We sell small foam flying wings under our own name and have them built under contract.
Each wing needs micro hobby servos to move its control surfaces, and we want one of our own.

1. We need 200,000 a year. The factory price should be no more than US$3.50 each, with lead and plug but without horn.
2. At 6 V it gives 0.127 N m at stall and turns 60 degrees in 0.15 s unloaded. It must also run from 4.8 V.
3. Travel is 180 degrees, for receiver pulses of 500 to 2,500 microseconds.
4. In flight it works against 0.4 kg on a 10 mm horn.
5. It weighs no more than 15 g.
6. It drops into a moulded pocket 23.5 x 12.5 mm, and nothing on it may be wider than the pocket. Two 2 mm screws, 27.8 mm apart, hold it on the wing's surface. It may be 36 mm long over the mounts, and may reach 19 mm below that surface and 16 mm above it. The pocket's channel for the lead is 5 mm wide, in the end nearest the horn.
7. It takes our stock horns: 4.8 mm spline, 40 teeth, 60 degree form, M2 centre screw.
8. The plug is the JR pattern: three sockets at 2.54 mm for 0.64 mm square pins. The receiver can give each servo 1.1 A.
9. A control surface that jams for a minute at 6 V must not burn out the servo or strip a tooth.
10. It lives inside the wing, in damp air but out of direct spray.
11. A contract line must be able to build it without hand fitting, and to set its centre and end points through the plug.
12. Owners must be able to change worn gears with one small screwdriver.

## Design

## Torque and speed set the ratio

60° in 0.15 s is 400°/s, or 66.7 rpm. The flight load is 0.4 × 9.81 × 10 = 39 N mm, so the 127 N mm stall sets the size.

A bought brushed motor of 8 × 10 × 12 mm (13.5 Ω, 3.2 mN m/A) suits the price. The controller holds it to a mean of 5.1 V on any higher supply. That voltage gives 1.09 mN m at stall and 14,000 rpm. Greased spur gears pass 0.6 to 0.75 of the torque.

- Speed would allow at most 14,000 / 66.7 = 210:1 at 5.1 V, with next to nothing left for run-up and gear drag. Above 100°/s at the output the limit must therefore rise to 6 V, which allows 16,700 / 66.7 = 250:1; this isn't in the model yet.
- Torque needs at least 127 / (1.09 × 0.6) = 194:1.

We take 205:1. Without the voltage limit, a free-running train would stall at 1.3 × 205 × 0.75 = 200 N mm. With it, the worst steady stall is 170 N mm, and the loads below are worked out at that. The raised limit adds nothing to a steady load: at 100°/s the motor itself generates 1.1 V, so 6 V drives it no harder than 5.1 V does at stall.

## Fitting it into the pocket

With 0.85 mm walls, a case that fills the pocket has 21.8 × 10.8 mm inside.

| Choice | Option | At the limits | Result |
|---|---|---|---|
| Motor | lying beside the position sensor | 14.5 + 9 = 23.5 mm long | too long |
| | standing beside it | 8 + 9 = 17 mm | taken |
| Reduction | three stages | 5.9:1 each; 41 teeth at module 0.3 are 12.3 mm across | too wide |
| | four stages | largest wheel 9.66 mm | taken |
| Gears | moulded acetal | 217 MPa at the last roots, against about 65 | strips |
| | brass and steel | brass yields at about 300 MPa | taken |
| Gear seats | bored after moulding | closer centres, one more operation | loses on price |
| | as moulded | more backlash | taken |

The first and third gears share a pin 6.0 mm from the output. The second gear's pin is 5.25 mm further on, only 0.3 mm from the motor's axis, so it stands on a hood over the motor pinion. The wheels span 20.4 mm in a 20.9 mm chamber.

## Load from motor to horn

Root stress is force / (face × module × 0.25), at the 170 N mm stall.

| Mesh | Teeth | Centres, mm | Face, mm | Force, N | Root, MPa |
|---|---|---|---|---|---|
| Motor to first | 7:26 | 4.95 | 0.8 | 1.0 | 17 |
| First to second | 7:28 | 5.25 | 0.8 | 3.6 | 60 |
| Second to third | 7:28 | 5.25 | 1.5 | 13.3 | 118 |
| Third to output | 9:31 | 6.0 | 2.4 | 39 | 217 |

The horn pulls with 17 N at 10 mm. Together with the last mesh, that puts up to 56 N on the output's upper bearing. A plain 5 mm bush would lose 0.15 × 56 × 2.5 = 21 N mm there, so this place gets a ball bearing. The lower end sees most when the output stalls against a stop: about 60 N on 2.6 × 1.6 mm, or 14 MPa. It runs in a moulded turret. One ball bearing serves the price.

## Teeth that tolerate moulded seats

We estimate that seats may lie 0.047 mm too close. That takes 2 × 0.047 × tan 20° = 0.034 mm of backlash, so the meshes have 0.07 to 0.10 mm. The pinions are hobbed deep, which leaves 0.10 mm or more between each wheel's tip and the pinion's root.

## The output

A 40-tooth spline 4.8 mm across has a module of 0.12, too fine for our hobs. The shaft is therefore cut from drawn spline rod and pressed into the gear on a hexagon, 3.03 in 3.00 mm, each ±0.01. The gear carries both journals, the sensor's socket and the hole for the stop pin, so these are aligned by machining.

The pin meets moulded posts at 95° each way. At stall it takes 170 / 3.15 = 54 N at its tip, 2.8 mm below the gear. That is 890 MPa in a 1.2 mm pin, so it is a hardened dowel.

## Pieces

| Piece | Material | Process, and what it asks |
|---|---|---|
| Top cover, middle case, bottom cover | PBT-GF30, which hardly swells in damp | injection moulding; 0.5° draft, walls near 0.8 mm |
| Output gear | brass C360 | turned, broached, hobbed |
| Output shaft | brass C360 | spline rod, turned; hexagon milled |
| Three wheels | brass C360 | turned, reamed, hobbed |
| First pinion | brass C360 | turned, reamed, hobbed end to end |
| Second and third pinions | 42CrMo4 | the same |
| Motor pinion | 11SMnPb30 | the same |
| Control board | FR4 | etched, placed, reflowed |

A hob cannot run out against a wheel, so each wheel is pressed onto its finished pinion.

We buy the motor, the 5 kΩ potentiometer, the MR85 bearing, two gear pins, the stop pin, a nylon thrust washer, four 1.2 × 20 screws, the plug and its contacts, the lead and the grease.

## Board and lead

The board solders straight onto the motor's tabs and the potentiometer's pins, so the lead's cores are the only wires inside. The three-core lead leaves at the output end through a notch 0.9 mm high, which pinches its 1.1 mm cores.

After 2 s of stall the controller drops to 1.8 V, which is 1.8² / 13.5 = 0.24 W. That still holds (1.8 / 13.5 − 0.03) × 3.2 × 205 × 0.6 = 41 N mm, just over the flight load, with friction counted as a loss although it helps to hold.

## Building it and changing gears

1. Press the pinions onto motor and wheels. Glue motor and potentiometer in from below, then solder the board.
2. Press in the gear pins. Grease and drop on gears one and two, the washer and gear three.
3. Set the potentiometer to mid-track with a key, and drop the finished output over it.
4. Press the bearing into the top cover and lower the cover. Lay the lead in its notch, fit the bottom cover and drive the four screws from below.
5. Fit the plug, and calibrate clock and stops through it.

For service, the servo comes out of the wing and the horn comes off. Then the same four screws free the top cover, and the gears lift off their pins.

## Check against the brief

| Need | Verdict |
|---|---|
| 200,000 a year | not shown: moulding, bar work and stock parts suit it, but hobbing 1.6 million gears a year needs a capacity sum |
| US$3.50 | not costed, and quotes must be added up before release; the brushed motor, single ball bearing and unbored seats serve it |
| 0.127 N m at 6 V | to be tested: 1.09 × 205 × 0.6 = 134 N mm is only 6% over, which the motor's own scatter could use up |
| 0.15 s per 60° at 6 V | missed as modelled: 5.1 V gives 0.146 s at a steady 410°/s, but run-up and gear drag come on top, and a rotor of about 4 × 10⁻⁹ kg m² alone adds 4 × 10⁻⁹ × 13.5 / 0.0032² = 0.005 s, so 0.151 s before drag. The controller must therefore allow 6 V while the output turns, where 16,700 / 205 = 81 rpm, or 0.123 s. With the rotor that makes 0.128 s, which leaves 0.022 s for gear drag and the moment before the limit rises. The turn must be timed at 6 V |
| Runs from 4.8 V | met: the logic needs 3.3 V; about 0.125 N m and, without run-up and drag, 0.156 s there |
| 180° for 500 to 2,500 µs | travel met, with stops at ±95°; the pulse range is to be tested with the firmware |
| 0.4 kg at 10 mm | met: 39 of 134 N mm |
| 15 g | not shown: 13.5 g, but the model gives no weight for lead and board components, which must be added |
| Pocket | met: 23 × 12 mm in 23.5 × 12.5; 32.5 of 36 mm over the ears; 16.8 of 19 mm below, 13.9 of 16 mm above |
| Mounting screws, lead channel | met: 2.2 mm holes at 27.8 mm; lead 3.3 mm wide in 5 mm |
| Horn, plug | met: 4.8 mm spline, 40 teeth, 60°, M2; three sockets at 2.54 mm |
| 1.1 A | met: 6 / 13.5 = 0.44 A at stall, and (6 + 5.6) / 13.5 = 0.86 A on reversing at full speed |
| One-minute jam | to be tested; the firmware is still to be written, and a sudden jam at the full 6 V can put 217 × 200 / 170 = 255 MPa on the last roots, with the rotor's momentum on top; that blow must be worked out against the brass's 300 MPa |
| Damp air | to be tested; the case has no seals and the board no coating, so its protection must be settled first |
| No hand fitting, set-up through the plug | to be tested: it rests on the scatter of the moulded seats and on the firmware; the potentiometer is set by key |
| Gear change | met for the case, with four cross-recess screws of one size; whether the same driver fits the horn's and the mounts' screws is to be tested |

These weak spots stay open:

- **Play:** backlash alone is 1.3° at the horn, 0.86° of it from the last mesh. With the other clearances we estimate 2.4°; the buyer has yet to say whether that suits the wing.
- **Contact:** at the widest centres, the mesh of second and third gears may fall just under one tooth pair, so their pins' seats must be held closer or bored.
- **Flanks:** we estimate about 1,000 MPa on the last brass wheels at stall, so stalls will bed them in; the wear must be worked out, or a harder wheel chosen.
- **Second and third pinions:** they run steel on steel and depend on their grease.
- **Pins:** their spacing may differ by 0.09 mm between deck and cover, and the long pin must bend to follow.
- **Hard landings:** there is no clutch, so the gears take the blow; we must ask the buyer how hard it may be.

design.py (build123d, millimetres) builds the pieces and their assembly, and ends with product, the parts list, where each made piece names the folder of its shop programs. Its other words: bodies: what moves as one, the first standing still; joins: how the copies of a body hold; joints: a tree, each at 0 in the pose drawn; stops: copies that meet at the end of a range; couples: gears, screws, belts and cables; cables: drawn only; order: each copy with the way it comes from, and how far; show: about six seconds of the product at work; yearly: how many are made in a year; spec: the ratings, loads, sizes and flows of such a product; drives: what moves each axis; tools: tool points with their payload; tolerances: datums, sizes and fits that matter, by piece. Part 1 of 2:

FILE: design.py
"""Micro hobby servo, 9 g case with metal gears: 4.8 to 6 V, 0.127 N m, 0.15 s per 60 deg, 180 deg of travel."""
from math import acos, cos, pi, radians, sin, tan

from build123d import *


# Case: z = 0 is its underside, +x leads away from the lead
CASE_L, CASE_W, CASE_R = 23.0, 12.0, 0.8  # at the lower seam
LOWER_SEAM, UPPER_SEAM, EAR_TOP, SHOULDER, BOSS_TOP = 5.1, 16.8, 19.1, 23.6, 27.6
DRAFT = 0.5
WALL, FLOOR = 0.85, 0.8
PLAY, END_PLAY, CHAMFER = 0.05, 0.1, 0.3  # round and over what drops into the mouldings, and its lead-in
SEAT_PLAY = 0.02  # at the lips and pilots that set the gears' centres
EDGE_R, ROOT_R = 0.15, 0.25
COVER_W = CASE_W - 2 * (UPPER_SEAM - LOWER_SEAM) * tan(radians(DRAFT))

# Ears, to the 9 g servo mounting pattern
EAR_SPAN, EAR_R, MOUNT_PITCH, MOUNT_D, MOUNT_SLOT = 32.5, 0.5, 27.8, 2.2, 1.3

# Top cover
CAP_L, CAP_TOP_L, CAP_R = 22.5, 22.1, 0.3  # at the ears, at the shoulder
RIM_W, RIM_DRAFT, RECESS_Z = 0.55, 20, 23.2
BOSS_D, SMALL_BOSS_D, BOSS_DRAFT = 11.2, 6.0, 4.0  # at their tops
BUTTON_D, BUTTON_H = 2.9, 0.5
DOME_X, DOME_D, DOME_R, DOME_H, DIMPLE_D, DIMPLE_H = 7.0, 6.4, 4.5, 1.1, 2.2, 0.4
CHAMBER_L, CHAMBER_W, CEILING = 20.9, 10.2, 22.3
GEAR_ROOM_D, PINION_ROOM_D, SHAFT_HOLE_D = 10.0, 3.9, 5.0
RING_RELIEF_D, RING_RELIEF_H = 7.2, 0.15  # clears the bearing's inner ring and cage
CRUSH_RIBS, CRUSH_RIB_W, CRUSH = 6, 0.4, 0.08  # centre the bearing in its seat; the crush is on the diameter
PIN_PAD_D, PIN_PAD_Z = 2.4, 22.05  # hangs from the ceiling, round pin B

# Case screws, driven from below
SCREW_X, SCREW_Y, SCREW_D, SCREW_PITCH, SCREW_L = 9.9, 4.4, 1.2, 0.4, 20.0
SCREW_HEAD_D, SCREW_HEAD_H, HEAD_ROOM_D = 2.6, 0.6, 2.8
HEAD_ROOM_H, HEAD_ROOM_OPEN = 0.7, 2.3  # the heads' seats are open at the corners
SCREW_HOLE_D, DECK_HOLE_D, PILOT_D, PILOT_END, SCREW_BOSS_D = 1.4, 1.3, 1.0, 21.4, 2.8
SCREW_TIP_D, SCREW_TIP_L = 0.2, 1.0
SCREW_SPOTS = [(sx * SCREW_X, sy * SCREW_Y) for sx in (-1, 1) for sy in (-1, 1)]

# Gear train, 205:1; each stage is (pinion's teeth, wheel's teeth, pinion's profile shift, wheel's profile shift)
MODULE = 0.3
STAGES = [(7, 26, 0.4, -0.6), (7, 28, 0.45, -0.6), (7, 28, 0.45, -0.6), (9, 31, 0.25, -0.4)]  # the pinions are hobbed deep, to clear the wheels' tips
PRESSURE_ANGLE, BACKLASH = 20, [0.1, 0.09, 0.08, 0.07]  # of each mesh at its true centres, with room for the moulded seats' scatter
WHEEL_THINNING = [round(backlash + 2 * MODULE * (out + inward) * tan(radians(PRESSURE_ANGLE)), 3)
                  for backlash, (_, _, out, inward) in zip(BACKLASH, STAGES)]  # the share of the backlash that the shifts don't give
PINION_TIP_D = [2.9, 2.91, 2.91, 3.49]  # topped, so that the teeth keep a land of a quarter module
WHEEL_TIP_D = [8.1, 8.68, 8.68, 9.66]  # each stands 0.1 or more off its pinion's root
DATUM_ZONE, CENTRE_ZONE = 0.085, 0.093  # position zones of the deck's hole for pin A, and of the other moulded seats, placed from that pin
CENTRES = [MODULE * (pinion + wheel) / 2 for pinion, wheel, *_ in STAGES]
OUTPUT_X = -5.3
PIN_A_X = OUTPUT_X + CENTRES[3]
PIN_B_X = PIN_A_X + CENTRES[2]
MOTOR_X = PIN_A_X + CENTRES[0]
WHEEL_Z = {1: 16.05, 2: 19.25, 3: 20.35}  # undersides
WHEEL_FACE = {1: 0.8, 2: 0.8, 3: 1.5}
WHEEL_BORE = {1: 2.3, 2: 2.3, 3: 2.8}
PINION_L = [1.05, 4.25, 2.8, 4.35]
PINION_BORE = [0.985, 1.02, 1.02, 1.02]  # pressed on the motor's shaft; the others run on their pins
RELIEF_D, RELIEF_L = 1.05, 1.2  # in the brass first pinion, whose bore closes where its wheel is pressed on
PINION_PROUD, SPIGOT_PRESS = 0.1, 0.03  # below its wheel, as the gear's thrust face; on the diameter
MOTOR_PINION_Z = 15.85
LEAD_IN = 0.1  # chamfer on gears and bores
PIN_D, PIN_A_Z, PIN_A_L, PIN_B_Z, PIN_B_L = 1.0, 14.4, 12.0, 17.55, 5.8
PIN_PRESS = 0.01  # each pin is pressed to the floor of its hole in the middle case, and the cover's hole slips over its top
PIN_A_ROOM = 0.4  # over the long pin, whose length is js14, so that the cover seats on the seam
PRESS_BAND, SLIP_BAND, SEAT_BAND = [-0.03, 0.03], [0, 0.06], [-0.03, 0.04]  # moulded: the pins' holes below and above; turret and motor seat
SLIP = 0.01  # on the diameter, of what slides together without force
GREASE = "0.1 g of plastic-safe synthetic grease, NLGI 1, on all teeth, pins and thrust faces, and in the turret"

# Output gear, with its two journals, the sensor's socket and the stop pin: heights above the underside of the case
HUB_Z, GEAR_Z, GEAR_FACE, BEARING_Z = 18.5, 22.1, 2.4, 24.7
HUB_D, HUB_PLAY, GEAR_BOSS_D = 2.6, 0.05, 5.7  # the hub runs in the turret; the boss bears on the inner ring only
SOCKET_L, SOCKET_R, SOCKET_PILOT_D, SOCKET_DEPTH = 1.55, 0.2, 1.05, 2.3  # takes the sensor shaft
STOP_R, STOP_PIN_Z, STOP_PIN_D, STOP_PIN_L, STOP_HOLE_D = 3.15, 19.3, 1.2, 5.0, 1.18
TRAVEL, STOP_ANGLE = 90, 95  # each way: as commanded, and to the stops
BEARING_BORE, BEARING_D, BEARING_W = 5.0, 8.0, 2.0  # MR85, which passes over the spline
INNER_RING_D, OUTER_RING_BORE = 5.8, 5.9
JOURNAL_D, JOURNAL_TOP = 4.96, BEARING_Z + BEARING_W  # slides in the bearing when the shaft has swelled it
WASHER_D, WASHER_BORE, WASHER_T = 2.5, 1.6, 0.25

# Output shaft: cut from splined rod and pressed into the gear, since no hob is fine enough to spline a one-piece gear
SHAFT_Z, SHANK_D = 23.2, 3.6  # its lower end, and the round that its hexagon is milled from
SEAT_AF, SEAT_PRESS, SEAT_TURN = 3.0, 0.03, 30  # the hexagon that carries the torque; any of its six positions is right
FLATS_BAND = 0.01  # each way, across the flats of shaft and gear: their press fit alone keeps the shaft in
SEAT_Z, SEAT_DRILL_Z = SHAFT_Z - END_PLAY, 22.9  # the ends of the gear's hexagon and of its chip room
COLLAR_Z, NECK_Z, SPLINE_Z, SPLINE_TOP = 27.3, 27.9, 28.3, 30.7
COLLAR_D, NECK_D, SPLINE_D, SPLINE_CHAMFER = 4.35, 3.9, 4.8, 0.25
SPLINE_TEETH, SPLINE_DEPTH, SPLINE_ANGLE = 40, 0.2, 60  # 4.8 mm micro servo horn spline
HORN_THREAD, HORN_PITCH, HORN_MOUTH_D = 2.0, 0.4, 2.7  # M2 horn screw
HORN_THREAD_L, HORN_DRILL_D, HORN_DRILL_L, DRILL_POINT = 4.5, 1.6, 5.7, 118

# Middle case
DECK_Z, DECK_TOP = 15.0, 15.9
LIP_T, LIP_TOP, SIDE_LIP_L, END_LIP_L = 0.8, 17.8, 15.0, 5.2
HOOD_D, HOOD_CEILING, HOOD_TOP, WHEEL_ROOM_D = 5.0, 17.05, WHEEL_Z[2] - PINION_PROUD - PLAY, 8.3
TURRET_D, TURRET_TOP, WASHER_Z = 4.6, 20.1, HUB_Z - WASHER_T - END_PLAY  # the output's lower bearing, and the floor of its bore
POST_L, POST_OUT = 3.0, 4.7  # the stops, tied to the turret and the side lips
POST_X = OUTPUT_X - STOP_R * cos(radians(STOP_ANGLE)) + STOP_PIN_D / 2 - (STOP_PIN_Z - DECK_TOP) * tan(radians(DRAFT))  # at their foot
PARTITION_H, PIN_BOSS_D, PIN_BOSS_Z = 2.8, 2.6, 13.6
RIB_T, END_RIB_Y = 0.9, 2.5
KEY_RIB_X, KEY_RIB_H = -2.4, 2.8

# Motor, M10 can: z = 0 is its front face
MOTOR_D, MOTOR_FLATS, MOTOR_L, MOTOR_SHAFT_D, MOTOR_SHAFT_L = 10.0, 8.0, 12.0, 1.0, 1.9
MOTOR_BOSS_D, MOTOR_BOSS_H, MOTOR_TAIL_D, MOTOR_TAIL_H, MOTOR_EDGE_R = 3.2, 0.7, 2.6, 0.6, 0.4
TAB_Y, TAB_W, TAB_T, TAB_L = 3.4, 0.9, 0.3, 1.4
ARMATURE_D, ARMATURE_L, ARMATURE_Z, COMMUTATOR_D, COMMUTATOR_L = 6.2, 6.5, -8.2, 1.8, 2.0

# Potentiometer: z = 0 is its front face
POT_D, POT_H, POT_BOSS_D, POT_BOSS_H = 9.0, 4.0, 3.0, 0.6
POT_SHAFT_D, POT_SHAFT_L, POT_FLATS, POT_FLAT_L, POT_HUB_D = 1.5, 5.5, 1.1, 2.4, 5.0
SOCKET_W = POT_FLATS + SLIP  # slides on the flats, so that the sensor takes no thrust
POT_PIN_Z, POT_PIN_L, POT_PIN_D = -3.5, 10.0, 0.5  # three stiff pins leave its flat side and turn down through the board
DECK_HOLES = [(MOTOR_X, MOTOR_BOSS_D + SEAT_PLAY, HOOD_CEILING), (OUTPUT_X, POT_BOSS_D + SEAT_PLAY, DECK_Z + POT_BOSS_H + END_PLAY),
              (OUTPUT_X, POT_SHAFT_D + CHAMFER, WASHER_Z)]  # x, diameter, upper end

# Board
BOARD_L, BOARD_W, BOARD_T, BOARD_Z = 21.0, 10.0, 0.8, 2.0
BOARD_NOTCH_D, TAIL_HOLE_D, TAB_HOLE_D, WIRE_HOLE_D, POT_HOLE_D = 1.6, 3.0, 1.1, 0.6, 0.8
LEAD_PAD_X, SENSOR_PAD_X, PAD_PITCH = -7.8, 0.8, 1.5
BOARD_PAD_D = 4.4  # the corner pads that the board lies on

# Lead and plug (JR pattern, three sockets at 2.54)
WIRE_D = 1.1
LEAD_LEAN = 30  # from the board toward the notch
NOTCH_W, NOTCH_H = 3 * WIRE_D + 0.1, WIRE_D - 0.2  # the notch pinches the insulation, as the lead's strain relief
LEAD_Z = LOWER_SEAM - NOTCH_H / 2
COIL_R = 2.8
COIL_AXIS = [(-21.6, -4.6), (-23.4, -4.4), (-27.5, -4.6), (-30.6, -5.4), (-33.2, -5.1), (-35.2, -4.8), (-38.3, -5.5),
             (-40.9, -5.8), (-44.1, -6.2), (-46.9, -7.0), (-49.8, -7.6), (-52.0, -8.9), (-55.4, -9.4), (-57.8, -11.4)]  # at each half turn
LEAD_DROP = [(-14.8, 0.0, 3.4), (-18.7, -2.6, 1.0)]  # from the notch down to the coil
LEAD_TAIL = [(-58.6, -11.5, 0.8)]  # where the cores part
PLUG_L, PLUG_W, PLUG_H, PLUG_PITCH, PLUG_BEVEL = 14.0, 7.8, 2.6, 2.54, 0.5
PLUG_STEP, PLUG_SEAM_W, PLUG_SEAM_H = 0.15, 0.1, 0.04
PLUG_WALL, CELL_W, NOSE_T, PIN_HOLE, PIN_MOUTH = 0.4, 1.9, 0.8, 0.9, 1.6
WINDOW_FROM, WINDOW_TO, FINGER_END, FINGER_W, BARB_H, WALL_DIP = 5.6, 11.0, 8.5, 1.3, 0.35, 0.6
SOCKET_BOX, SOCKET_SHEET, SOCKET_SLIT_X = 1.7, 0.2, 9.9
CRIMP_FROM, CRIMP_TO, CRIMP_D, BARREL_TO = 1.2, 2.8, 1.5, 5.2
PLUG_AT, PLUG_HEADING, PLUG_RISE, PLUG_ROLL = (-64.0, -25.6), -115, 4, 12

UP = (Align.CENTER, Align.CENTER, Align.MIN)
DOWN = (Align.CENTER, Align.CENTER, Align.MAX)


def level(z):
    return Plane.XY.offset(z)


def drill_point(d):
    return d / 2 / tan(radians(DRILL_POINT / 2))


def gear_outline(teeth, shift, tip_d, backlash=0.0):
    """An involute spur gear with round roots and a tooth on +x."""
    alpha = radians(PRESSURE_ANGLE)
    pitch_r = MODULE * teeth / 2
    base_r, tip_r, root_r = pitch_r * cos(alpha), tip_d / 2, pitch_r + MODULE * (shift - 1.25)
    thickness = MODULE * (pi / 2 + 2 * shift * tan(alpha)) - backlash

    def flank(r, side, tooth):
        roll = acos(min(base_r / r, 1))
        turn = 2 * pi * tooth / teeth + side * (thickness / (2 * pitch_r) + tan(alpha) - alpha - tan(roll) + roll)
        return Vector(r * cos(turn), r * sin(turn))

    radii = [base_r + (tip_r - base_r) * share for share in (0, 0.15, 0.4, 0.7, 1)]
    edges = []
    for tooth in range(teeth):
        tip, root = (Vector(r, 0).rotate(Axis.Z, 360 * turn / teeth) for r, turn in ((tip_r, tooth), (root_r, tooth + 0.5)))
        edges += [Edge.make_spline([flank(r, side, tooth) for r in radii]) for side in (-1, 1)]
        edges.append(Edge.make_three_point_arc(flank(tip_r, -1, tooth), tip, flank(tip_r, 1, tooth)))
        edges.append(Edge.make_three_point_arc(flank(base_r, 1, tooth), root, flank(base_r, -1, tooth + 1)))
    return Face(Wire(edges))


def turned(profile):
    """A half section, as (radius, z) points, to revolve about z."""
    return Face(Wire.make_polygon([(r, 0, z) for r, z in profile]))


def bore(d, depth, mouth=CHAMFER):
    """A hole that runs up from z = 0, with a lead-in at its mouth."""
    return Solid.revolve(turned([(0, 0), (d / 2 + mouth / 2, 0), (d / 2, mouth), (d / 2, depth), (0, depth)]), 360, Axis.Z)


def room_outline(z, length, width, boss_d):
    """The inside of a case part, between its four screw bosses."""
    with BuildSketch(level(z)) as room:
        Rectangle(length, width)
        with Locations(SCREW_SPOTS):
            Circle(boss_d / 2, mode=Mode.SUBTRACT)
        fillet(room.vertices(), 2 * ROOT_R)
    return room.sketch


def corner_outline(z, d):
    """The four corners of the case, rounded about the screws."""
    with BuildSketch(level(z)) as corners:
        with Locations([(x + d * (1 if x > 0 else -1), y + d * (1 if y > 0 else -1)) for x, y in SCREW_SPOTS]):
            RectangleRounded(3 * d, 3 * d, d / 2)
    return corners.sketch


def cap_outline(z):
    """The gear cap's outline at that height: its ends lean in more than its sides."""
    length = CAP_L + (CAP_TOP_L - CAP_L) * (z - EAR_TOP) / (SHOULDER - EAR_TOP)
    return level(z) * RectangleRounded(length, COVER_W - 2 * (z - UPPER_SEAM) * tan(radians(DRAFT)), CAP_R, mode=Mode.PRIVATE).face()


def boss(x, top_d, draft):
    """A drafted boss that stands in the recess, with a blend at its foot."""
    foot_r = top_d / 2 + (BOSS_TOP - RECESS_Z) * tan(radians(draft))
    with BuildPart() as part:
        with BuildSketch(Plane.XZ.shift_origin((x, 0, 0))) as side:
            Polygon((0, CEILING), (foot_r + 2 * ROOT_R, CEILING), (foot_r + 2 * ROOT_R, RECESS_Z), (foot_r, RECESS_Z), (top_d / 2, BOSS_TOP), (0, BOSS_TOP), align=None)
            fillet(side.vertices().group_by(Axis.Y)[1].sort_by(Axis.X)[0], ROOT_R)
            fillet(side.vertices().group_by(Axis.Y)[-1].sort_by(Axis.X)[-1], EDGE_R)
        revolve(axis=Axis((x, 0, 0), (0, 0, 1)))
    return part.part


def make_top_cover():
    recess_l, recess_w = CAP_TOP_L / 2 - RIM_W - OUTPUT_X, COVER_W - 2 * (RIM_W + (SHOULDER - UPPER_SEAM) * tan(radians(DRAFT)))
    envelope = Solid.make_loft([cap_outline(z).outer_wire() for z in (EAR_TOP, BOSS_TOP + BUTTON_H)], ruled=True)
    bosses = [boss(OUTPUT_X, BOSS_D, BOSS_DRAFT), boss(PIN_A_X, SMALL_BOSS_D, BOSS_DRAFT / 2)]
    with BuildPart() as cover:
        # ears and gear cap, blended into each other, with their edges rounded
        with BuildSketch(Plane.XZ) as side:
            foot = EAR_SPAN + 2 * EAR_R
            Polygon(*[(way * x / 2, z) for way in (1, -1) for x, z in [(foot, UPPER_SEAM), (foot, EAR_TOP), (CAP_L, EAR_TOP), (CAP_TOP_L, SHOULDER)][::way]], align=None)
            fillet(side.vertices().group_by(Axis.Y)[1].sort_by(Axis.X)[1:3], ROOT_R)
        extrude(amount=CASE_W, both=True)
        with BuildSketch(level(UPPER_SEAM)):
            RectangleRounded(EAR_SPAN, COVER_W, EAR_R)
        extrude(amount=SHOULDER - UPPER_SEAM, taper=DRAFT, mode=Mode.INTERSECT)
        fillet([e for e in cover.edges() if e.center().Z > EAR_TOP - PLAY and (abs(e.center().Y) > PLAY or e.center().Z > SHOULDER - PLAY or abs(e.center().X) > MOUNT_PITCH / 2)], EDGE_R)
        with BuildSketch(level(UPPER_SEAM)):
            with GridLocations(MOUNT_PITCH, 0, 2, 1):
                Circle(MOUNT_D / 2)
            with GridLocations(EAR_SPAN, 0, 2, 1):
                Rectangle(EAR_SPAN - MOUNT_PITCH, MOUNT_SLOT)
        extrude(amount=EAR_TOP - UPPER_SEAM, mode=Mode.SUBTRACT)
        # rimmed recess at the motor end
        with BuildSketch(level(RECESS_Z)):
            with Locations((OUTPUT_X, 0)):
                RectangleRounded(recess_l, recess_w, ROOT_R, align=(Align.MIN, Align.CENTER))
        extrude(amount=SHOULDER - RECESS_Z, taper=-RIM_DRAFT, mode=Mode.SUBTRACT)
        # round boss over the output gear and small boss over pin A, flush with the cap's faces; button
        with BuildPart():
            add(bosses)
            add(envelope, mode=Mode.INTERSECT)
        with BuildPart():
            with Locations((PIN_A_X, 0, BOSS_TOP)):
                Cylinder(BUTTON_D / 2, BUTTON_H, align=UP)
            fillet(edges().sort_by(Axis.Z)[-1], BUTTON_H - PLAY)
        # dome over pin B, with its dimple
        with BuildSketch(Plane.XZ.shift_origin((DOME_X, 0, RECESS_Z))):
            with BuildLine():
                crown = (DIMPLE_D / 2, DOME_H)
                Polyline((0, DOME_H - DIMPLE_H), (0, 0), (DOME_D / 2, 0))
                RadiusArc((DOME_D / 2, 0), crown, -DOME_R)
                TangentArc((0, DOME_H - DIMPLE_H), crown, tangent=(1, 0))
            make_face()
        revolve(axis=Axis((DOME_X, 0, 0), (0, 0, 1)))
        # gear chamber
        with BuildPart(mode=Mode.SUBTRACT):
            extrude(room_outline(UPPER_SEAM, CHAMBER_L, CHAMBER_W, SCREW_BOSS_D), amount=CEILING - UPPER_SEAM, taper=DRAFT)
            fillet(edges().group_by(Axis.Z)[-1], ROOT_R)
        for x, d in ((OUTPUT_X, GEAR_ROOM_D), (PIN_A_X, PINION_ROOM_D)):
            with BuildPart(mode=Mode.SUBTRACT):
                with Locations((x, 0, CEILING - 2 * ROOT_R)):
                    Cylinder(d / 2, BEARING_Z - CEILING + 2 * ROOT_R, align=UP)
                fillet(edges().sort_by(Axis.Z)[-1], EDGE_R)
        with Locations((PIN_B_X, 0, PIN_PAD_Z)):
            Cylinder(PIN_PAD_D / 2, CEILING - PIN_PAD_Z, align=UP)
        # bearing seat, shaft hole, pin holes and the screws' pilots
        with Locations((OUTPUT_X, 0, BEARING_Z)):
            add(bore(BEARING_D - CRUSH, BEARING_W), mode=Mode.SUBTRACT)
            Cylinder(RING_RELIEF_D / 2, BEARING_W + RING_RELIEF_H, align=UP, mode=Mode.SUBTRACT)
            Cylinder(SHAFT_HOLE_D / 2, BOSS_TOP - BEARING_Z, align=UP, mode=Mode.SUBTRACT)
        with BuildSketch(level(BEARING_Z)):
            with Locations((OUTPUT_X, 0)):
                Circle(BEARING_D / 2 + PLAY)
                with PolarLocations(BEARING_D / 2, CRUSH_RIBS):
                    Rectangle(CRUSH_RIB_W, CRUSH_RIB_W, mode=Mode.SUBTRACT)
        extrude(amount=BEARING_W, mode=Mode.SUBTRACT)
        for x, mouth, top in ((PIN_A_X, BEARING_Z, PIN_A_Z + PIN_A_L + PIN_A_ROOM), (PIN_B_X, PIN_PAD_Z, PIN_B_Z + PIN_B_L + END_PLAY)):
            with Locations((x, 0, mouth)):
                add(bore(PIN_D + SLIP, top - mouth, 2 * LEAD_IN), mode=Mode.SUBTRACT)
        with Locations([(x, y, UPPER_SEAM) for x, y in SCREW_SPOTS]):
            add(bore(PILOT_D, PILOT_END - UPPER_SEAM), mode=Mode.SUBTRACT)
    return cover.part


def wheel_room():
    """The way down for the first wheel, past the hood, the lips, the turret and the stop posts."""
    height = TURRET_TOP - DECK_TOP
    return Solid.make_cone(WHEEL_ROOM_D / 2, WHEEL_ROOM_D / 2 + height * tan(radians(DRAFT)), height, Plane((PIN_A_X, 0, DECK_TOP)))


def make_middle_case():
    room_l, room_w = CASE_L - 2 * WALL, CASE_W - 2 * WALL
    lip_l, lip_w = CHAMBER_L - 2 * SEAT_PLAY, CHAMBER_W - 2 * SEAT_PLAY
    depth = DECK_Z - LOWER_SEAM
    lean = depth * tan(radians(DRAFT))
    end_rib_x = MOTOR_X + MOTOR_FLATS / 2 + PLAY / 2 + lean
    partition_x = MOTOR_X - MOTOR_FLATS / 2 - PLAY - RIB_T / 2 - lean
    with BuildPart() as case:
        with BuildSketch(level(LOWER_SEAM)):
            RectangleRounded(CASE_L, CASE_W, CASE_R)
        extrude(amount=UPPER_SEAM - LOWER_SEAM, taper=DRAFT)
        # room for motor and sensor; the screws run up its corners
        with BuildPart(mode=Mode.SUBTRACT):
            with BuildSketch(level(LOWER_SEAM)):
                RectangleRounded(room_l, room_w, 2 * ROOT_R)
            extrude(amount=depth, taper=DRAFT)
            fillet(edges().group_by(Axis.Z)[-1], ROOT_R)
        # two ribs at each end and one at each side
        with BuildSketch(level(LOWER_SEAM)) as ribs:
            with GridLocations(end_rib_x + room_l / 2 + ROOT_R, 2 * END_RIB_Y, 2, 2):
                Rectangle(room_l / 2 + ROOT_R - end_rib_x, RIB_T)
            with Locations((partition_x, 0)):
                with GridLocations(0, room_w - RIB_T + ROOT_R, 1, 2):
                    Rectangle(RIB_T, RIB_T + ROOT_R)
        extrude(amount=depth, taper=-DRAFT)
        # the ribs run on as legs, which locate the bottom cover and keep the board from lifting
        with BuildSketch(level(LOWER_SEAM)):
            Rectangle(room_l - 2 * PLAY, room_w - 2 * PLAY)
            add(ribs.sketch_local, mode=Mode.INTERSECT)
        extrude(amount=LOWER_SEAM - BOARD_Z - BOARD_T - END_PLAY, dir=(0, 0, -1))
        chamfer([e for e in case.edges().group_by(Axis.Z)[0] if abs(e.center().X) > room_l / 2 - 2 * PLAY or abs(e.center().Y) > room_w / 2 - 2 * PLAY], ROOT_R)
        # partition with the boss of pin A, and the ribs that key the sensor
        with Locations((partition_x, 0, DECK_Z)):
            Box(RIB_T, room_w, PARTITION_H, align=DOWN)
        with BuildSketch(level(PIN_BOSS_Z)):
            with Locations((PIN_A_X, 0)):
                Circle(PIN_BOSS_D / 2)
            with Locations((partition_x, 0)):
                Rectangle(PIN_BOSS_D, PIN_BOSS_D, align=(Align.MIN, Align.CENTER), mode=Mode.SUBTRACT)
        extrude(amount=DECK_Z - PIN_BOSS_Z)
        with Locations((KEY_RIB_X, 0, DECK_Z)):
            with GridLocations(0, POT_D + 2 * PLAY + RIB_T, 1, 2):
                Box(RIB_T, RIB_T, KEY_RIB_H, align=DOWN)
        # gear tray, and the lips that locate the top cover
        with BuildPart(mode=Mode.SUBTRACT):
            extrude(room_outline(DECK_TOP, lip_l - 2 * LIP_T, lip_w - 2 * LIP_T, SCREW_HOLE_D + 2 * WALL), amount=UPPER_SEAM - DECK_TOP)
            fillet(edges().group_by(Axis.Z)[0], ROOT_R)
        with BuildSketch(level(UPPER_SEAM)):
            with GridLocations(0, lip_w - LIP_T, 1, 2):
                Rectangle(SIDE_LIP_L, LIP_T)
            with GridLocations(lip_l - LIP_T, 0, 2, 1):
                Rectangle(LIP_T, END_LIP_L)
        extrude(amount=LIP_TOP - UPPER_SEAM)
        chamfer([e for e in case.edges().group_by(Axis.Z)[-1] if abs(e.center().X) > lip_l / 2 - PLAY or abs(e.center().Y) > lip_w / 2 - PLAY], CHAMFER)
        # hood over the motor pinion, which carries pin B; turret for the output's hub
        for x, d, top in ((MOTOR_X, HOOD_D, HOOD_TOP), (OUTPUT_X, TURRET_D, TURRET_TOP)):
            with BuildSketch(level(DECK_TOP)):
                with Locations((x, 0)):
                    Circle(d / 2)
            extrude(amount=top - DECK_TOP, taper=DRAFT)
        # a wall from lip to lip, whose two ends are the stop posts
        with BuildSketch(level(DECK_TOP)):
            with Locations((POST_X, 0)):
                Rectangle(POST_L, 2 * POST_OUT, align=(Align.MIN, Align.CENTER))
        extrude(amount=TURRET_TOP - DECK_TOP, taper=DRAFT)
        add(wheel_room(), mode=Mode.SUBTRACT)
        # holes for motor, sensor, screws, pins and the hub
        for x, d, top in DECK_HOLES:
            with Locations((x, 0, DECK_Z)):
                add(bore(d, top - DECK_Z), mode=Mode.SUBTRACT)
        with Locations([(x, y, LOWER_SEAM) for x, y in SCREW_SPOTS]):
            Cylinder(DECK_HOLE_D / 2, UPPER_SEAM - LOWER_SEAM, align=UP, mode=Mode.SUBTRACT)
        for x, top, end in ((PIN_A_X, DECK_TOP, PIN_A_Z), (PIN_B_X, HOOD_TOP, PIN_B_Z)):
            with Locations(Location((x, 0, top), (180, 0, 0))):
                add(bore(PIN_D - PIN_PRESS, top - end, LEAD_IN), mode=Mode.SUBTRACT)
        with Locations(Location((OUTPUT_X, 0, TURRET_TOP), (180, 0, 0))):
            add(bore(HUB_D + HUB_PLAY, TURRET_TOP - WASHER_Z, 2 * LEAD_IN), mode=Mode.SUBTRACT)
    return case.part


def make_bottom_cover():
    with BuildPart() as cover:
        with BuildSketch(level(LOWER_SEAM)):
            RectangleRounded(CASE_L, CASE_W, CASE_R)
        extrude(amount=LOWER_SEAM, dir=(0, 0, -1), taper=DRAFT)
        fillet(cover.edges().group_by(Axis.Z)[0], EDGE_R)
        # room, with a pad for the board in each corner
        with BuildPart(mode=Mode.SUBTRACT):
            with BuildSketch(level(LOWER_SEAM)):
                RectangleRounded(CASE_L - 2 * WALL, CASE_W - 2 * WALL, CHAMFER)
            extrude(amount=LOWER_SEAM - FLOOR, dir=(0, 0, -1), taper=DRAFT)
            extrude(corner_outline(0, BOARD_PAD_D), amount=BOARD_Z, mode=Mode.SUBTRACT)
            fillet(edges().group_by(Axis.Z)[0], ROOT_R)
        # seats and holes for the screws
        with BuildSketch():
            with Locations(SCREW_SPOTS):
                Circle(HEAD_ROOM_D / 2)
            with GridLocations(CASE_L, CASE_W, 2, 2):
                Rectangle(2 * HEAD_ROOM_OPEN, 2 * HEAD_ROOM_OPEN)
        extrude(amount=HEAD_ROOM_H, mode=Mode.SUBTRACT)
        with Locations([(x, y, HEAD_ROOM_H) for x, y in SCREW_SPOTS]):
            add(bore(SCREW_HOLE_D, BOARD_Z - HEAD_ROOM_H), mode=Mode.SUBTRACT)
        # notch that grips the lead
        with Locations((-CASE_L / 2, 0, LOWER_SEAM)):
            Box(3 * WALL, NOTCH_W, NOTCH_H, align=DOWN, mode=Mode.SUBTRACT)
    return cover.part


def shaft_profile():
    """The output shaft as turned, from its lower end up, as (radius, z)."""
    rod_r, shank_r, collar_r, nose_r = SPLINE_D / 2, SHANK_D / 2, COLLAR_D / 2, SEAT_AF / 2 - LEAD_IN
    return [(r, z - SHAFT_Z) for r, z in [
        (nose_r, SHAFT_Z), (shank_r, SHAFT_Z + shank_r - nose_r), (shank_r, JOURNAL_TOP), (rod_r, JOURNAL_TOP),
        (rod_r, COLLAR_Z), (collar_r, COLLAR_Z), (collar_r, NECK_Z - (COLLAR_D - NECK_D) / 2), (NECK_D / 2, NECK_Z), (NECK_D / 2, SPLINE_Z),
        (rod_r, SPLINE_Z), (rod_r, SPLINE_TOP - SPLINE_CHAMFER), (rod_r - SPLINE_CHAMFER, SPLINE_TOP)]]


def make_output_shaft():
    top = SPLINE_TOP - SHAFT_Z
    drill_end = top - HORN_DRILL_L
    with BuildPart() as shaft:
        revolve(turned([(0, 0), *shaft_profile(), (0, top)]), Axis.Z)
        # the rod's spline
        with BuildSketch():
            with PolarLocations(SPLINE_D / 2 - SPLINE_DEPTH, SPLINE_TEETH):
                half = SPLINE_CHAMFER * tan(radians(SPLINE_ANGLE / 2))
                Polygon((0, 0), (SPLINE_CHAMFER, -half), (SPLINE_CHAMFER, half), align=None)
        extrude(amount=top, mode=Mode.SUBTRACT)
        # hexagon for the gear, up to the flange that stops on the journal's end
        with BuildSketch():
            Circle(SPLINE_D / 2)
            RegularPolygon((SEAT_AF + SEAT_PRESS) / 2, 6, major_radius=False, rotation=SEAT_TURN, mode=Mode.SUBTRACT)
        extrude(amount=JOURNAL_TOP - SHAFT_Z, mode=Mode.SUBTRACT)
        # tapped hole for the horn screw
        revolve(turned([(0, top), (HORN_MOUTH_D / 2, top), (HORN_THREAD / 2, top - (HORN_MOUTH_D - HORN_THREAD) / 2), (HORN_THREAD / 2, top - HORN_THREAD_L),
                        (HORN_DRILL_D / 2, top - HORN_THREAD_L), (HORN_DRILL_D / 2, drill_end), (0, drill_end - drill_point(HORN_DRILL_D))]), Axis.Z, mode=Mode.SUBTRACT)
    return shaft.part


def output_gear_profile():
    """The output gear's turned blank from its hub up, as (radius, z)."""
    hub_r, tip_r, journal_r, face_top = HUB_D / 2, WHEEL_TIP_D[3] / 2, JOURNAL_D / 2, GEAR_Z + GEAR_FACE
    return [(r, z - HUB_Z) for r, z in [
        (hub_r - LEAD_IN, HUB_Z), (hub_r, HUB_Z + LEAD_IN), (hub_r, GEAR_Z),
        (tip_r - LEAD_IN, GEAR_Z), (tip_r, GEAR_Z + LEAD_IN), (tip_r, face_top - LEAD_IN), (tip_r - LEAD_IN, face_top),
        (GEAR_BOSS_D / 2, face_top), (GEAR_BOSS_D / 2, BEARING_Z), (journal_r, BEARING_Z), (journal_r, JOURNAL_TOP - CHAMFER), (journal_r - CHAMFER / 2, JOURNAL_TOP)]]


def output_bore_profile():
    """The output gear's bore from the journal's end down, as (radius, z): the shaft's seat, then the pilot of the sensor's socket."""
    return [(r, z - HUB_Z) for r, z in [
        (SEAT_AF / 2 + CHAMFER, JOURNAL_TOP), (SEAT_AF / 2, JOURNAL_TOP - CHAMFER), (SEAT_AF / 2, SEAT_DRILL_Z),
        (SOCKET_PILOT_D / 2, SEAT_DRILL_Z - drill_point(SEAT_AF - SOCKET_PILOT_D)),
        (SOCKET_PILOT_D / 2, HUB_Z + (SOCKET_L - SOCKET_PILOT_D) / 2 + LEAD_IN), (SOCKET_L / 2 + LEAD_IN, HUB_Z)]]


def make_output_gear():
    _, teeth, _, shift = STAGES[3]
    top = JOURNAL_TOP - HUB_Z
    with BuildPart() as gear:
        revolve(turned([*output_gear_profile(), *output_bore_profile()]), Axis.Z)
        extrude(gear_outline(teeth, shift, WHEEL_TIP_D[3] + MODULE, WHEEL_THINNING[3]), amount=top, dir=(0, 0, 1), mode=Mode.INTERSECT)
        # hexagon for the shaft
        with BuildSketch(level(SEAT_Z - HUB_Z)):
            RegularPolygon(SEAT_AF / 2, 6, major_radius=False, rotation=SEAT_TURN)
        extrude(amount=JOURNAL_TOP - SEAT_Z, mode=Mode.SUBTRACT)
        # the sensor's socket, and the stop pin's hole in line with its flats
        with BuildSketch():
            RectangleRounded(SOCKET_L, SOCKET_W, SOCKET_R)
        extrude(amount=SOCKET_DEPTH, mode=Mode.SUBTRACT)
        with Locations((-STOP_R, 0, 0)):
            Cylinder(STOP_HOLE_D / 2, top, align=UP, mode=Mode.SUBTRACT)
    return gear.part


def make_wheel(number):
    _, teeth, _, shift = STAGES[number - 1]
    with BuildPart() as wheel:
        extrude(gear_outline(teeth, shift, WHEEL_TIP_D[number - 1], WHEEL_THINNING[number - 1]), amount=WHEEL_FACE[number], dir=(0, 0, 1))
        Cylinder(WHEEL_BORE[number] / 2, WHEEL_FACE[number], align=UP, mode=Mode.SUBTRACT)
        chamfer(wheel.edges(Select.LAST).sort_by(Axis.Z)[-1], LEAD_IN)
    return wheel.part


def pinion_profile(stage):
    """A pinion's turned blank from its lower end up, as (radius, z). The spigot keeps the stubs of the teeth, which bite into the wheel as a knurl does."""
    tip_r, length = PINION_TIP_D[stage] / 2, PINION_L[stage]
    top = [(tip_r, length - LEAD_IN), (tip_r - LEAD_IN, length)]
    if stage == 0:
        return [(tip_r - LEAD_IN, 0), (tip_r, LEAD_IN), *top]
    spigot_r, shoulder = (WHEEL_BORE[stage] + SPIGOT_PRESS) / 2, PINION_PROUD + WHEEL_FACE[stage]
    return [(spigot_r - LEAD_IN, 0), (spigot_r, LEAD_IN), (spigot_r, shoulder), (tip_r, shoulder), *top]


def make_pinion(stage):
    teeth, _, shift, _ = STAGES[stage]
    bore_r = PINION_BORE[stage] / 2
    with BuildPart() as pinion:
        revolve(turned([(bore_r, 0), *pinion_profile(stage), (bore_r, PINION_L[stage])]), Axis.Z)
        extrude(gear_outline(teeth, shift, PINION_TIP_D[stage] + MODULE / 10), amount=PINION_L[stage], dir=(0, 0, 1), mode=Mode.INTERSECT)
        if stage == 1:
            # relief under the wheel's seat
            revolve(turned([(0, 0), (RELIEF_D / 2, 0), (RELIEF_D / 2, RELIEF_L), (0, RELIEF_L + drill_point(RELIEF_D))]), Axis.Z, mode=Mode.SUBTRACT)
    return pinion.part


def make_wheel_1():
    return make_wheel(1)


def make_wheel_2():
    return make_wheel(2)


def make_wheel_3():
    return make_wheel(3)


def make_pinion_1():
    return make_pinion(1)


def make_pinion_2():
    return make_pinion(2)


def make_pinion_3():
    return make_pinion(3)


def make_motor_pinion():
    return make_pinion(0)


def make_board():
    with BuildPart() as board:
        with BuildSketch():
            Rectangle(BOARD_L, BOARD_W)
            add(corner_outline(0, BOARD_NOTCH_D), mode=Mode.SUBTRACT)
            with Locations((MOTOR_X, 0)):
                Circle(TAIL_HOLE_D / 2, mode=Mode.SUBTRACT)
                with GridLocations(0, 2 * TAB_Y, 1, 2):
                    Circle(TAB_HOLE_D / 2, mode=Mode.SUBTRACT)
            for x, d in ((LEAD_PAD_X, WIRE_HOLE_D), (SENSOR_PAD_X, POT_HOLE_D)):
                with Locations((x, 0)):
                    with GridLocations(0, PAD_PITCH, 1, 3):
                        Circle(d / 2, mode=Mode.SUBTRACT)
        extrude(amount=BOARD_T)
    return board.part


def make_motor():
    """Can with magnets and end cap."""
    with BuildPart() as motor:
        with BuildSketch():
            Circle(MOTOR_D / 2)
            Rectangle(MOTOR_FLATS, 2 * MOTOR_D, mode=Mode.INTERSECT)
        extrude(amount=-MOTOR_L)
        fillet(motor.edges().group_by(Axis.Z)[-1], MOTOR_EDGE_R)
        Cylinder(MOTOR_BOSS_D / 2, MOTOR_BOSS_H, align=UP)
        with Locations((0, 0, -MOTOR_L)):
            Cylinder(MOTOR_TAIL_D / 2, MOTOR_TAIL_H, align=DOWN)
            with GridLocations(0, 2 * TAB_Y, 1, 2):
                Box(TAB_W, TAB_T, TAB_L, align=DOWN)
            Cylinder((MOTOR_SHAFT_D + SLIP) / 2, MOTOR_L + MOTOR_BOSS_H, align=UP, mode=Mode.SUBTRACT)
        with Locations((0, 0, ARMATURE_Z - COMMUTATOR_L - 2 * PLAY)):
            Cylinder(ARMATURE_D / 2 + 4 * PLAY, COMMUTATOR_L + ARMATURE_L + 4 * PLAY, align=UP, mode=Mode.SUBTRACT)
    return motor.part


def make_motor_rotor():
    """Shaft, three-pole armature and commutator."""
    with BuildPart() as rotor:
        with BuildSketch(level(ARMATURE_Z)):
            Circle(ARMATURE_D / 2)
            with PolarLocations(ARMATURE_D / 2, 3):
                Rectangle(ARMATURE_D / 2, MOTOR_SHAFT_D, mode=Mode.SUBTRACT)
        extrude(amount=ARMATURE_L)
        with Locations((0, 0, ARMATURE_Z)):
            Cylinder(COMMUTATOR_D / 2, COMMUTATOR_L, align=DOWN)
        with Locations((0, 0, MOTOR_SHAFT_L)):
            Cylinder(MOTOR_SHAFT_D / 2, MOTOR_SHAFT_L + MOTOR_L - PLAY, align=DOWN)
        chamfer(rotor.edges().sort_by(Axis.Z)[-1], LEAD_IN)
    return rotor.part


def make_potentiometer():
    pin_x = SENSOR_PAD_X - OUTPUT_X
    with BuildPart() as pot:
        with BuildSketch():
            Circle(POT_D / 2)
            Rectangle(POT_D / 2, POT_D, align=(Align.MIN, Align.CENTER))
        extrude(amount=-POT_H)
        Cylinder(POT_BOSS_D / 2, POT_BOSS_H, align=UP)
        for y in (-PAD_PITCH, 0, PAD_PITCH):
            with BuildLine() as pin:
                FilletPolyline((POT_D / 2, y, POT_PIN_Z), (pin_x, y, POT_PIN_Z), (pin_x, y, POT_PIN_Z - POT_PIN_L), radius=POT_PIN_D)
            with BuildSketch(Plane.YZ.offset(POT_D / 2)):
                with Locations((y, POT_PIN_Z)):
                    Circle(POT_PIN_D / 2)
            sweep(path=pin.line)
        chamfer(pot.edges().group_by(Axis.Z)[0], LEAD_IN)
        with Locations((0, 0, POT_BOSS_H)):
            Cylinder((POT_SHAFT_D + PLAY) / 2, POT_BOSS_H + POT_H / 2, align=DOWN, mode=Mode.SUBTRACT)
        with Locations((0, 0, -POT_H / 2 + PLAY)):
            Cylinder(POT_HUB_D / 2 + PLAY, POT_H / 4 + 2 * PLAY, align=DOWN, mode=Mode.SUBTRACT)
    return pot.part

def make_sensor_shaft():
    """The potentiometer's shaft, with its wiper disc."""
    with BuildPart() as shaft:
        with Locations((0, 0, -POT_H / 2)):
            Cylinder(POT_HUB_D / 2, POT_H / 4, align=DOWN)
            Cylinder(POT_SHAFT_D / 2, POT_H / 2 + POT_SHAFT_L, align=UP)
        chamfer(shaft.edges().sort_by(Axis.Z)[-1], LEAD_IN)
        with Locations((0, 0, POT_SHAFT_L)):
            with GridLocations(0, POT_FLATS + POT_SHAFT_D, 1, 2):
                Box(2 * POT_SHAFT_D, POT_SHAFT_D, POT_FLAT_L, align=DOWN, mode=Mode.SUBTRACT)
    return shaft.part


def make_ring(bore, outside, width, edge=0.0):
    with BuildPart() as ring:
        with BuildSketch():
            Circle(outside / 2)
            Circle(bore / 2, mode=Mode.SUBTRACT)
        extrude(amount=width)
        if edge:
            chamfer(ring.edges().filter_by(GeomType.CIRCLE), edge)
    return ring.part


def make_dowel(d, length):
    with BuildPart() as dowel:
        Cylinder(d / 2, length, align=UP)
        chamfer(dowel.edges().filter_by(GeomType.CIRCLE), LEAD_IN)
    return dowel.part


def make_screw():
    """Thin head with a cross recess; the shank points to -z."""
    r, head_r = SCREW_D / 2, SCREW_HEAD_D / 2
    with BuildPart() as screw:
        revolve(turned([(0, -SCREW_L), (SCREW_TIP_D / 2, -SCREW_L), (r, SCREW_TIP_L - SCREW_L), (r, 0), (head_r, 0), (head_r, SCREW_HEAD_H), (0, SCREW_HEAD_H)]), Axis.Z)
        fillet(screw.edges().filter_by(GeomType.CIRCLE).sort_by(Axis.Z)[-1], SCREW_HEAD_H / 2)
        with BuildSketch(level(SCREW_HEAD_H)):
            Rectangle(SCREW_D, SCREW_D / 4)
            Rectangle(SCREW_D / 4, SCREW_D)
        extrude(amount=-SCREW_HEAD_H / 2, mode=Mode.SUBTRACT)
    return screw.part


def make_plug_housing():
    """x runs from the lead's end to the nose."""
    roof = PLUG_H - PLUG_WALL
    with BuildPart() as plug:
        Box(PLUG_L, PLUG_W, PLUG_H, align=(Align.MIN, Align.CENTER, Align.MIN))
        fillet(plug.edges().filter_by(Axis.Z), ROOT_R)
        # the nose steps in at both sides, and two bevels key it in the receiver
        with BuildSketch(Plane.YZ.offset(WINDOW_FROM)):
            with GridLocations(PLUG_W, 0, 2, 1):
                Rectangle(2 * PLUG_STEP, PLUG_H, align=(Align.CENTER, Align.MIN))
            with Locations((-PLUG_W / 2, PLUG_H), (PLUG_W / 2, PLUG_H)):
                RegularPolygon(PLUG_BEVEL, 4)
        extrude(amount=PLUG_L - WINDOW_FROM, mode=Mode.SUBTRACT)
        # the walls between the cells dip toward the roots of the fingers
        with BuildSketch(Plane.XZ):
            Polygon((WINDOW_FROM, PLUG_H), (WINDOW_FROM, PLUG_H - WALL_DIP), (FINGER_END, PLUG_H), align=None)
        extrude(amount=PLUG_PITCH, both=True, mode=Mode.SUBTRACT)
        for y in (-PLUG_PITCH, 0, PLUG_PITCH):
            with Locations((0, y, PLUG_WALL)):
                Box(PLUG_L - NOSE_T, CELL_W, roof - PLUG_WALL, align=(Align.MIN, Align.CENTER, Align.MIN), mode=Mode.SUBTRACT)
            with Locations((WINDOW_FROM, y, roof)):
                Box(WINDOW_TO - WINDOW_FROM, CELL_W, PLUG_WALL, align=(Align.MIN, Align.CENTER, Align.MIN), mode=Mode.SUBTRACT)
            # latch finger
            with BuildSketch(Plane.XZ.offset(-y)):
                Polygon((WINDOW_FROM, roof), (FINGER_END - 4 * BARB_H, roof), (FINGER_END, roof - BARB_H - PLAY), (FINGER_END, PLUG_H - BARB_H / 2), (WINDOW_FROM, PLUG_H), align=None)
            extrude(amount=FINGER_W / 2, both=True)
            # funnel for the receiver's pin
            for x, size in ((PLUG_L - NOSE_T, PIN_HOLE), (PLUG_L, PIN_MOUTH)):
                with BuildSketch(Plane.YZ.offset(x)):
                    with Locations((y, PLUG_H / 2)):
                        Rectangle(size, size)
            loft(mode=Mode.SUBTRACT)
        # the mould's seam along its back
        with Locations((PLUG_L / 2, 0, PLUG_H)):
            Box(PLUG_L, PLUG_SEAM_W, PLUG_SEAM_H, align=DOWN, mode=Mode.SUBTRACT)
    return plug.part


def make_socket_contact():
    """Along x, placed as in the housing: insulation crimp, wire crimp, neck and box."""
    # the box has a slit across its top
    box_from, box_to = FINGER_END + PLAY, PLUG_L - NOSE_T - PLAY
    bore = SOCKET_BOX - 2 * SOCKET_SHEET
    with BuildPart() as contact:
        with BuildSketch(Plane.YZ.offset(box_from)):
            RectangleRounded(SOCKET_BOX, SOCKET_BOX, 2 * SOCKET_SHEET)
            RectangleRounded(bore, bore, SOCKET_SHEET, mode=Mode.SUBTRACT)
        extrude(amount=box_to - box_from)
        with Locations((SOCKET_SLIT_X, 0, SOCKET_BOX / 2)):
            Box(SOCKET_SHEET, SOCKET_BOX, SOCKET_BOX / 2, mode=Mode.SUBTRACT)
        with Locations((CRIMP_FROM, 0, -SOCKET_BOX / 2)):
            Box(box_from - CRIMP_FROM, SOCKET_BOX / 2, SOCKET_SHEET, align=(Align.MIN, Align.CENTER, Align.MIN))
        with BuildSketch(Plane.YZ.offset(CRIMP_FROM)):
            Circle(CRIMP_D / 2)
            Circle(WIRE_D / 2, mode=Mode.SUBTRACT)
        extrude(amount=CRIMP_TO - CRIMP_FROM)
        with BuildSketch(Plane.YZ.offset(CRIMP_TO + 2 * SOCKET_SHEET)):
            with Locations((0, -SOCKET_SHEET)):
                RectangleRounded(bore, WIRE_D, 2 * SOCKET_SHEET)
        extrude(amount=BARREL_TO - CRIMP_TO)
    return contact.part


plug_place = Pos(*PLUG_AT, PLUG_W / 2 * sin(radians(PLUG_ROLL))) * Rot(Z=PLUG_HEADING) * Rot(Y=-PLUG_RISE) * Rot(X=PLUG_ROLL)
plug_way = Plane(plug_place).x_dir


def in_plug(x, core):
    return (plug_place * Pos(x, core * PLUG_PITCH, PLUG_H / 2)).position


def coil(half_turns):
    """A point on the ribbon's middle, and the outward direction there; 0 is the near side of the first turn."""
    first = min(max(int(half_turns), 0), len(COIL_AXIS) - 2)
    a, b = Vector(COIL_AXIS[first]), Vector(COIL_AXIS[first + 1])
    axis = Axis((0, 0, 0), Vector(COIL_AXIS[-1]) - Vector(COIL_AXIS[0]))
    outward = Vector(0, 0, 1).rotate(axis, 180 * half_turns - 90)
    return a + (b - a) * (half_turns - first) + Vector(0, 0, COIL_R + WIRE_D / 2 + LEAD_IN) + outward * COIL_R, outward


def lead_core(core):
    """One core of the lead, from its hole in the board to its crimp: -1 black, 0 red, 1 white."""
    flat = Vector(0, 0, -1)
    ribbon = [(Vector(-CASE_L / 2, 0, LEAD_Z), flat), *((Vector(spot), flat) for spot in LEAD_DROP),
              *(coil(eighth / 4) for eighth in range(-1, 4 * len(COIL_AXIS) - 2)), *((Vector(spot), flat) for spot in LEAD_TAIL), (in_plug(0, 0), flat)]
    points = [(Vector(LEAD_PAD_X, -core * PAD_PITCH, BOARD_Z + BOARD_T), Vector(0, 0, 1).rotate(Axis.Y, -LEAD_LEAN)),
              *((Vector(x, -core * WIRE_D, LEAD_Z), Vector(-1, 0, 0)) for x in (WALL - CASE_L / 2, -CASE_L / 2))]
    for (before, _), (spot, outward), (after, _) in zip(ribbon, ribbon[1:], ribbon[2:]):
        way = ((spot - before).normalized() + (after - spot).normalized()).normalized()
        points.append((spot + way.cross(outward).normalized() * core * WIRE_D, way))
    points += [(in_plug(x, core), plug_way) for x in (0, CRIMP_TO + 2 * SOCKET_SHEET)]
    return [["case", list(spot), list(way)] for spot, way in points]


if __name__ == "__main__":
    screw, contact = make_screw(), make_socket_contact()
    assembly = Compound(children=[
        Location((0, 0, 0)) * make_middle_case(),  # Middle case-1
        Location((0, 0, 0)) * make_top_cover(),  # Top cover-1
        Location((0, 0, 0)) * make_bottom_cover(),  # Bottom cover-1
        *[Location((x, y, HEAD_ROOM_H), (180, 0, 0)) * screw for x, y in SCREW_SPOTS],  # Case screw
        Location((MOTOR_X, 0, DECK_Z)) * make_motor(),  # Motor-1
        Location((MOTOR_X, 0, DECK_Z)) * make_motor_rotor(),  # Motor rotor-1
        Location((MOTOR_X, 0, MOTOR_PINION_Z)) * make_motor_pinion(),  # Motor pinion-1
        Location((PIN_A_X, 0, PIN_A_Z)) * make_dowel(PIN_D, PIN_A_L),  # Long gear pin-1
        Location((PIN_B_X, 0, PIN_B_Z)) * make_dowel(PIN_D, PIN_B_L),  # Short gear pin-1
        Location((PIN_A_X, 0, WHEEL_Z[1])) * make_wheel_1(),  # First wheel-1
        Location((PIN_A_X, 0, WHEEL_Z[1] - PINION_PROUD), (0, 0, 180)) * make_pinion_1(),  # First pinion-1
        Location((PIN_B_X, 0, WHEEL_Z[2])) * make_wheel_2(),  # Second wheel-1
        Location((PIN_B_X, 0, WHEEL_Z[2] - PINION_PROUD)) * make_pinion_2(),  # Second pinion-1
        Location((PIN_A_X, 0, WHEEL_Z[3])) * make_wheel_3(),  # Third wheel-1
        Location((PIN_A_X, 0, WHEEL_Z[3] - PINION_PROUD)) * make_pinion_3(),  # Third pinion-1
        Location((OUTPUT_X, 0, SHAFT_Z)) * make_output_shaft(),  # Output shaft-1
        Location((OUTPUT_X, 0, HUB_Z)) * make_output_gear(),  # Output gear-1
        Location((OUTPUT_X - STOP_R, 0, STOP_PIN_Z)) * make_dowel(STOP_PIN_D, STOP_PIN_L),  # Stop pin-1
        Location((OUTPUT_X, 0, WASHER_Z)) * make_ring(WASHER_BORE, WASHER_D, WASHER_T),  # Thrust washer-1
        Location((OUTPUT_X, 0, BEARING_Z)) * make_ring(BEARING_BORE, INNER_RING_D, BEARING_W, LEAD_IN),  # Bearing inner ring-1
        Location((OUTPUT_X, 0, BEARING_Z)) * make_ring(OUTER_RING_BORE, BEARING_D, BEARING_W, LEAD_IN),  # Bearing outer ring-1
        Location((OUTPUT_X, 0, DECK_Z)) * make_potentiometer(),  # Potentiometer-1
        Location((OUTPUT_X, 0, DECK_Z)) * make_sensor_shaft(),  # Sensor shaft-1
        Location((0, 0, BOARD_Z)) * make_board(),  # Control board-1
        plug_place * make_plug_housing(),  # Plug housing-1
        *[plug_place * Pos(0, core * PLUG_PITCH, PLUG_H / 2) * contact for core in (-1, 0, 1)],  # Socket contact
    ])

MOTOR = "brushed DC motor M10, 8 x 10 x 12, 6 V, 13.5 Ohm, 3.2 mN m/A: 16700 rpm at 0.03 A, stall 1.3 mN m at 0.44 A"
POTENTIOMETER = "servo potentiometer 5 kOhm, 9 mm, 210 deg, 1.5 mm shaft with two flats 1.1 h7, long board pins"
BEARING = "ball bearing MR85, 5 x 8 x 2"
ABOVE, BELOW = [0, 0, 1], [0, 0, -1]
# The seats of the gear train, pin A's first and the output's second: x, a height within the seat, diameter, position zone, limits of size
TRAIN_SEATS = {
    "Middle case": [(PIN_A_X, DECK_Z, PIN_D - PIN_PRESS, DATUM_ZONE, PRESS_BAND),
                    (OUTPUT_X, STOP_PIN_Z, HUB_D + HUB_PLAY, CENTRE_ZONE, SEAT_BAND),
                    (PIN_B_X, PIN_B_Z + PIN_D, PIN_D - PIN_PRESS, CENTRE_ZONE, PRESS_BAND),
                    (MOTOR_X, DECK_Z + MOTOR_BOSS_H, MOTOR_BOSS_D + SEAT_PLAY, CENTRE_ZONE, SEAT_BAND)],
    "Top cover": [(PIN_A_X, BEARING_Z + PIN_D, PIN_D + SLIP, CENTRE_ZONE, SLIP_BAND),
                  (OUTPUT_X, BEARING_Z + BEARING_W / 2, BEARING_D - CRUSH, CENTRE_ZONE, None),
                  (PIN_B_X, PIN_PAD_Z + PIN_D, PIN_D + SLIP, CENTRE_ZONE, SLIP_BAND)],
}
# The pressed hexagon: its size across the flats, and the height of the face that the other piece stops on
HEXAGONS = {"Output shaft": (SEAT_AF + SEAT_PRESS, JOURNAL_TOP - SHAFT_Z), "Output gear": (SEAT_AF, JOURNAL_TOP - HUB_Z)}

product = {
    "name": "Micro hobby servo",
    "yearly": 200000,
    "pieces": {
        "Top cover": {"folder": "top_cover", "material": "PBT-GF30", "finish": "#2e2d36 plastic"},
        "Middle case": {"folder": "middle_case", "material": "PBT-GF30", "finish": "#2e2d36 plastic"},
        "Bottom cover": {"folder": "bottom_cover", "material": "PBT-GF30", "finish": "#2e2d36 plastic"},
        "Output gear": {"folder": "output_gear", "material": "brass C360", "finish": "brass"},
        "Output shaft": {"folder": "output_shaft", "material": "brass C360", "finish": "brass",
                         "threads": [{"male": False, "d": HORN_THREAD, "pitch": HORN_PITCH, "from": [0, 0, SPLINE_TOP - SHAFT_Z], "to": [0, 0, SPLINE_TOP - SHAFT_Z - HORN_THREAD_L]}]},
        "Motor pinion": {"folder": "motor_pinion", "material": "free-cutting steel 11SMnPb30", "finish": "steel"},
        "First wheel": {"folder": "wheel_1", "material": "brass C360", "finish": "brass"},
        "First pinion": {"folder": "pinion_1", "material": "brass C360", "finish": "brass"},
        "Second wheel": {"folder": "wheel_2", "material": "brass C360", "finish": "brass"},
        "Second pinion": {"folder": "pinion_2", "material": "alloy steel 42CrMo4", "finish": "steel"},  # as sold, about 30 HRC
        "Third wheel": {"folder": "wheel_3", "material": "brass C360", "finish": "brass"},
        "Third pinion": {"folder": "pinion_3", "material": "alloy steel 42CrMo4", "finish": "steel"},  # as sold, about 30 HRC
        "Control board": {"folder": "control_board", "material": "FR4", "finish": "green plastic"},
        "Case screw": {"bought": "thin-head thread-forming screw for plastics, 1.2 x 20, cross recess", "material": "cold-heading steel C10C", "finish": "nickel",
                       "threads": [{"male": True, "d": SCREW_D, "pitch": -SCREW_PITCH, "from": [0, 0, 0], "to": [0, 0, -SCREW_L]}]},
        "Long gear pin": {"bought": "hardened and ground dowel pin DIN 6325, 1 x 12", "material": "bearing steel 100Cr6", "finish": "steel"},
        "Short gear pin": {"bought": "hardened and ground needle roller DIN 5402, 1 x 5.8", "material": "bearing steel 100Cr6", "finish": "steel"},
        "Stop pin": {"bought": "hardened and ground dowel pin, 1.2 m6 x 5", "material": "bearing steel 100Cr6", "finish": "steel"},
        "Thrust washer": {"bought": "nylon shim washer 1.6 x 2.5 x 0.25", "material": "PA6", "finish": "white plastic"},
        "Bearing inner ring": {"bought": BEARING, "material": "bearing steel 100Cr6", "finish": "steel", "grams": 0.1},
        "Bearing outer ring": {"bought": BEARING, "material": "bearing steel 100Cr6", "finish": "steel", "grams": 0.15},
        "Motor": {"bought": MOTOR, "finish": "zinc steel", "grams": 2.4},
        "Motor rotor": {"bought": MOTOR, "finish": "steel", "grams": 0.9},
        "Potentiometer": {"bought": POTENTIOMETER, "finish": "#5fae5a plastic", "grams": 0.45},
        "Sensor shaft": {"bought": POTENTIOMETER, "finish": "steel", "grams": 0.15},
        "Plug housing": {"bought": "JR servo plug housing, 3 ways at 2.54", "material": "PBT-GF30", "finish": "#5c5b6b plastic", "grams": 0.18},
        "Socket contact": {"bought": "crimp socket contact 2.54, gold flash, 3 A", "material": "phosphor bronze", "finish": "gold", "grams": 0.06},
    },
    "bodies": {
        "case": ["Middle case-1"],
        "output": ["Output shaft-1", "Output gear-1", "Stop pin-1", "Bearing inner ring-1", "Sensor shaft-1"],
        "gear 3": ["Third wheel-1", "Third pinion-1"],
        "gear 2": ["Second wheel-1", "Second pinion-1"],
        "gear 1": ["First wheel-1", "First pinion-1"],
        "rotor": ["Motor rotor-1", "Motor pinion-1"],
    },
    "joins": [
        ["Motor-1", "Middle case-1", "glue"],
        ["Potentiometer-1", "Middle case-1", "glue"],
        ["Control board-1", "Motor-1", "solder"],
        ["Control board-1", "Potentiometer-1", "solder"],
        ["Long gear pin-1", "Middle case-1", "press"],
        ["Short gear pin-1", "Middle case-1", "press"],
        ["Motor pinion-1", "Motor rotor-1", "press"],
        ["First wheel-1", "First pinion-1", "press"],
        ["Second wheel-1", "Second pinion-1", "press"],
        ["Third wheel-1", "Third pinion-1", "press"],
        ["Output gear-1", "Output shaft-1", "press"],
        ["Stop pin-1", "Output gear-1", "press"],
        ["Bearing outer ring-1", "Top cover-1", "press"],  # on the crush ribs, down to the seat's floor
        *[[f"Socket contact-{n}", "Plug housing-1", "snap"] for n in (1, 2, 3)],
    ],
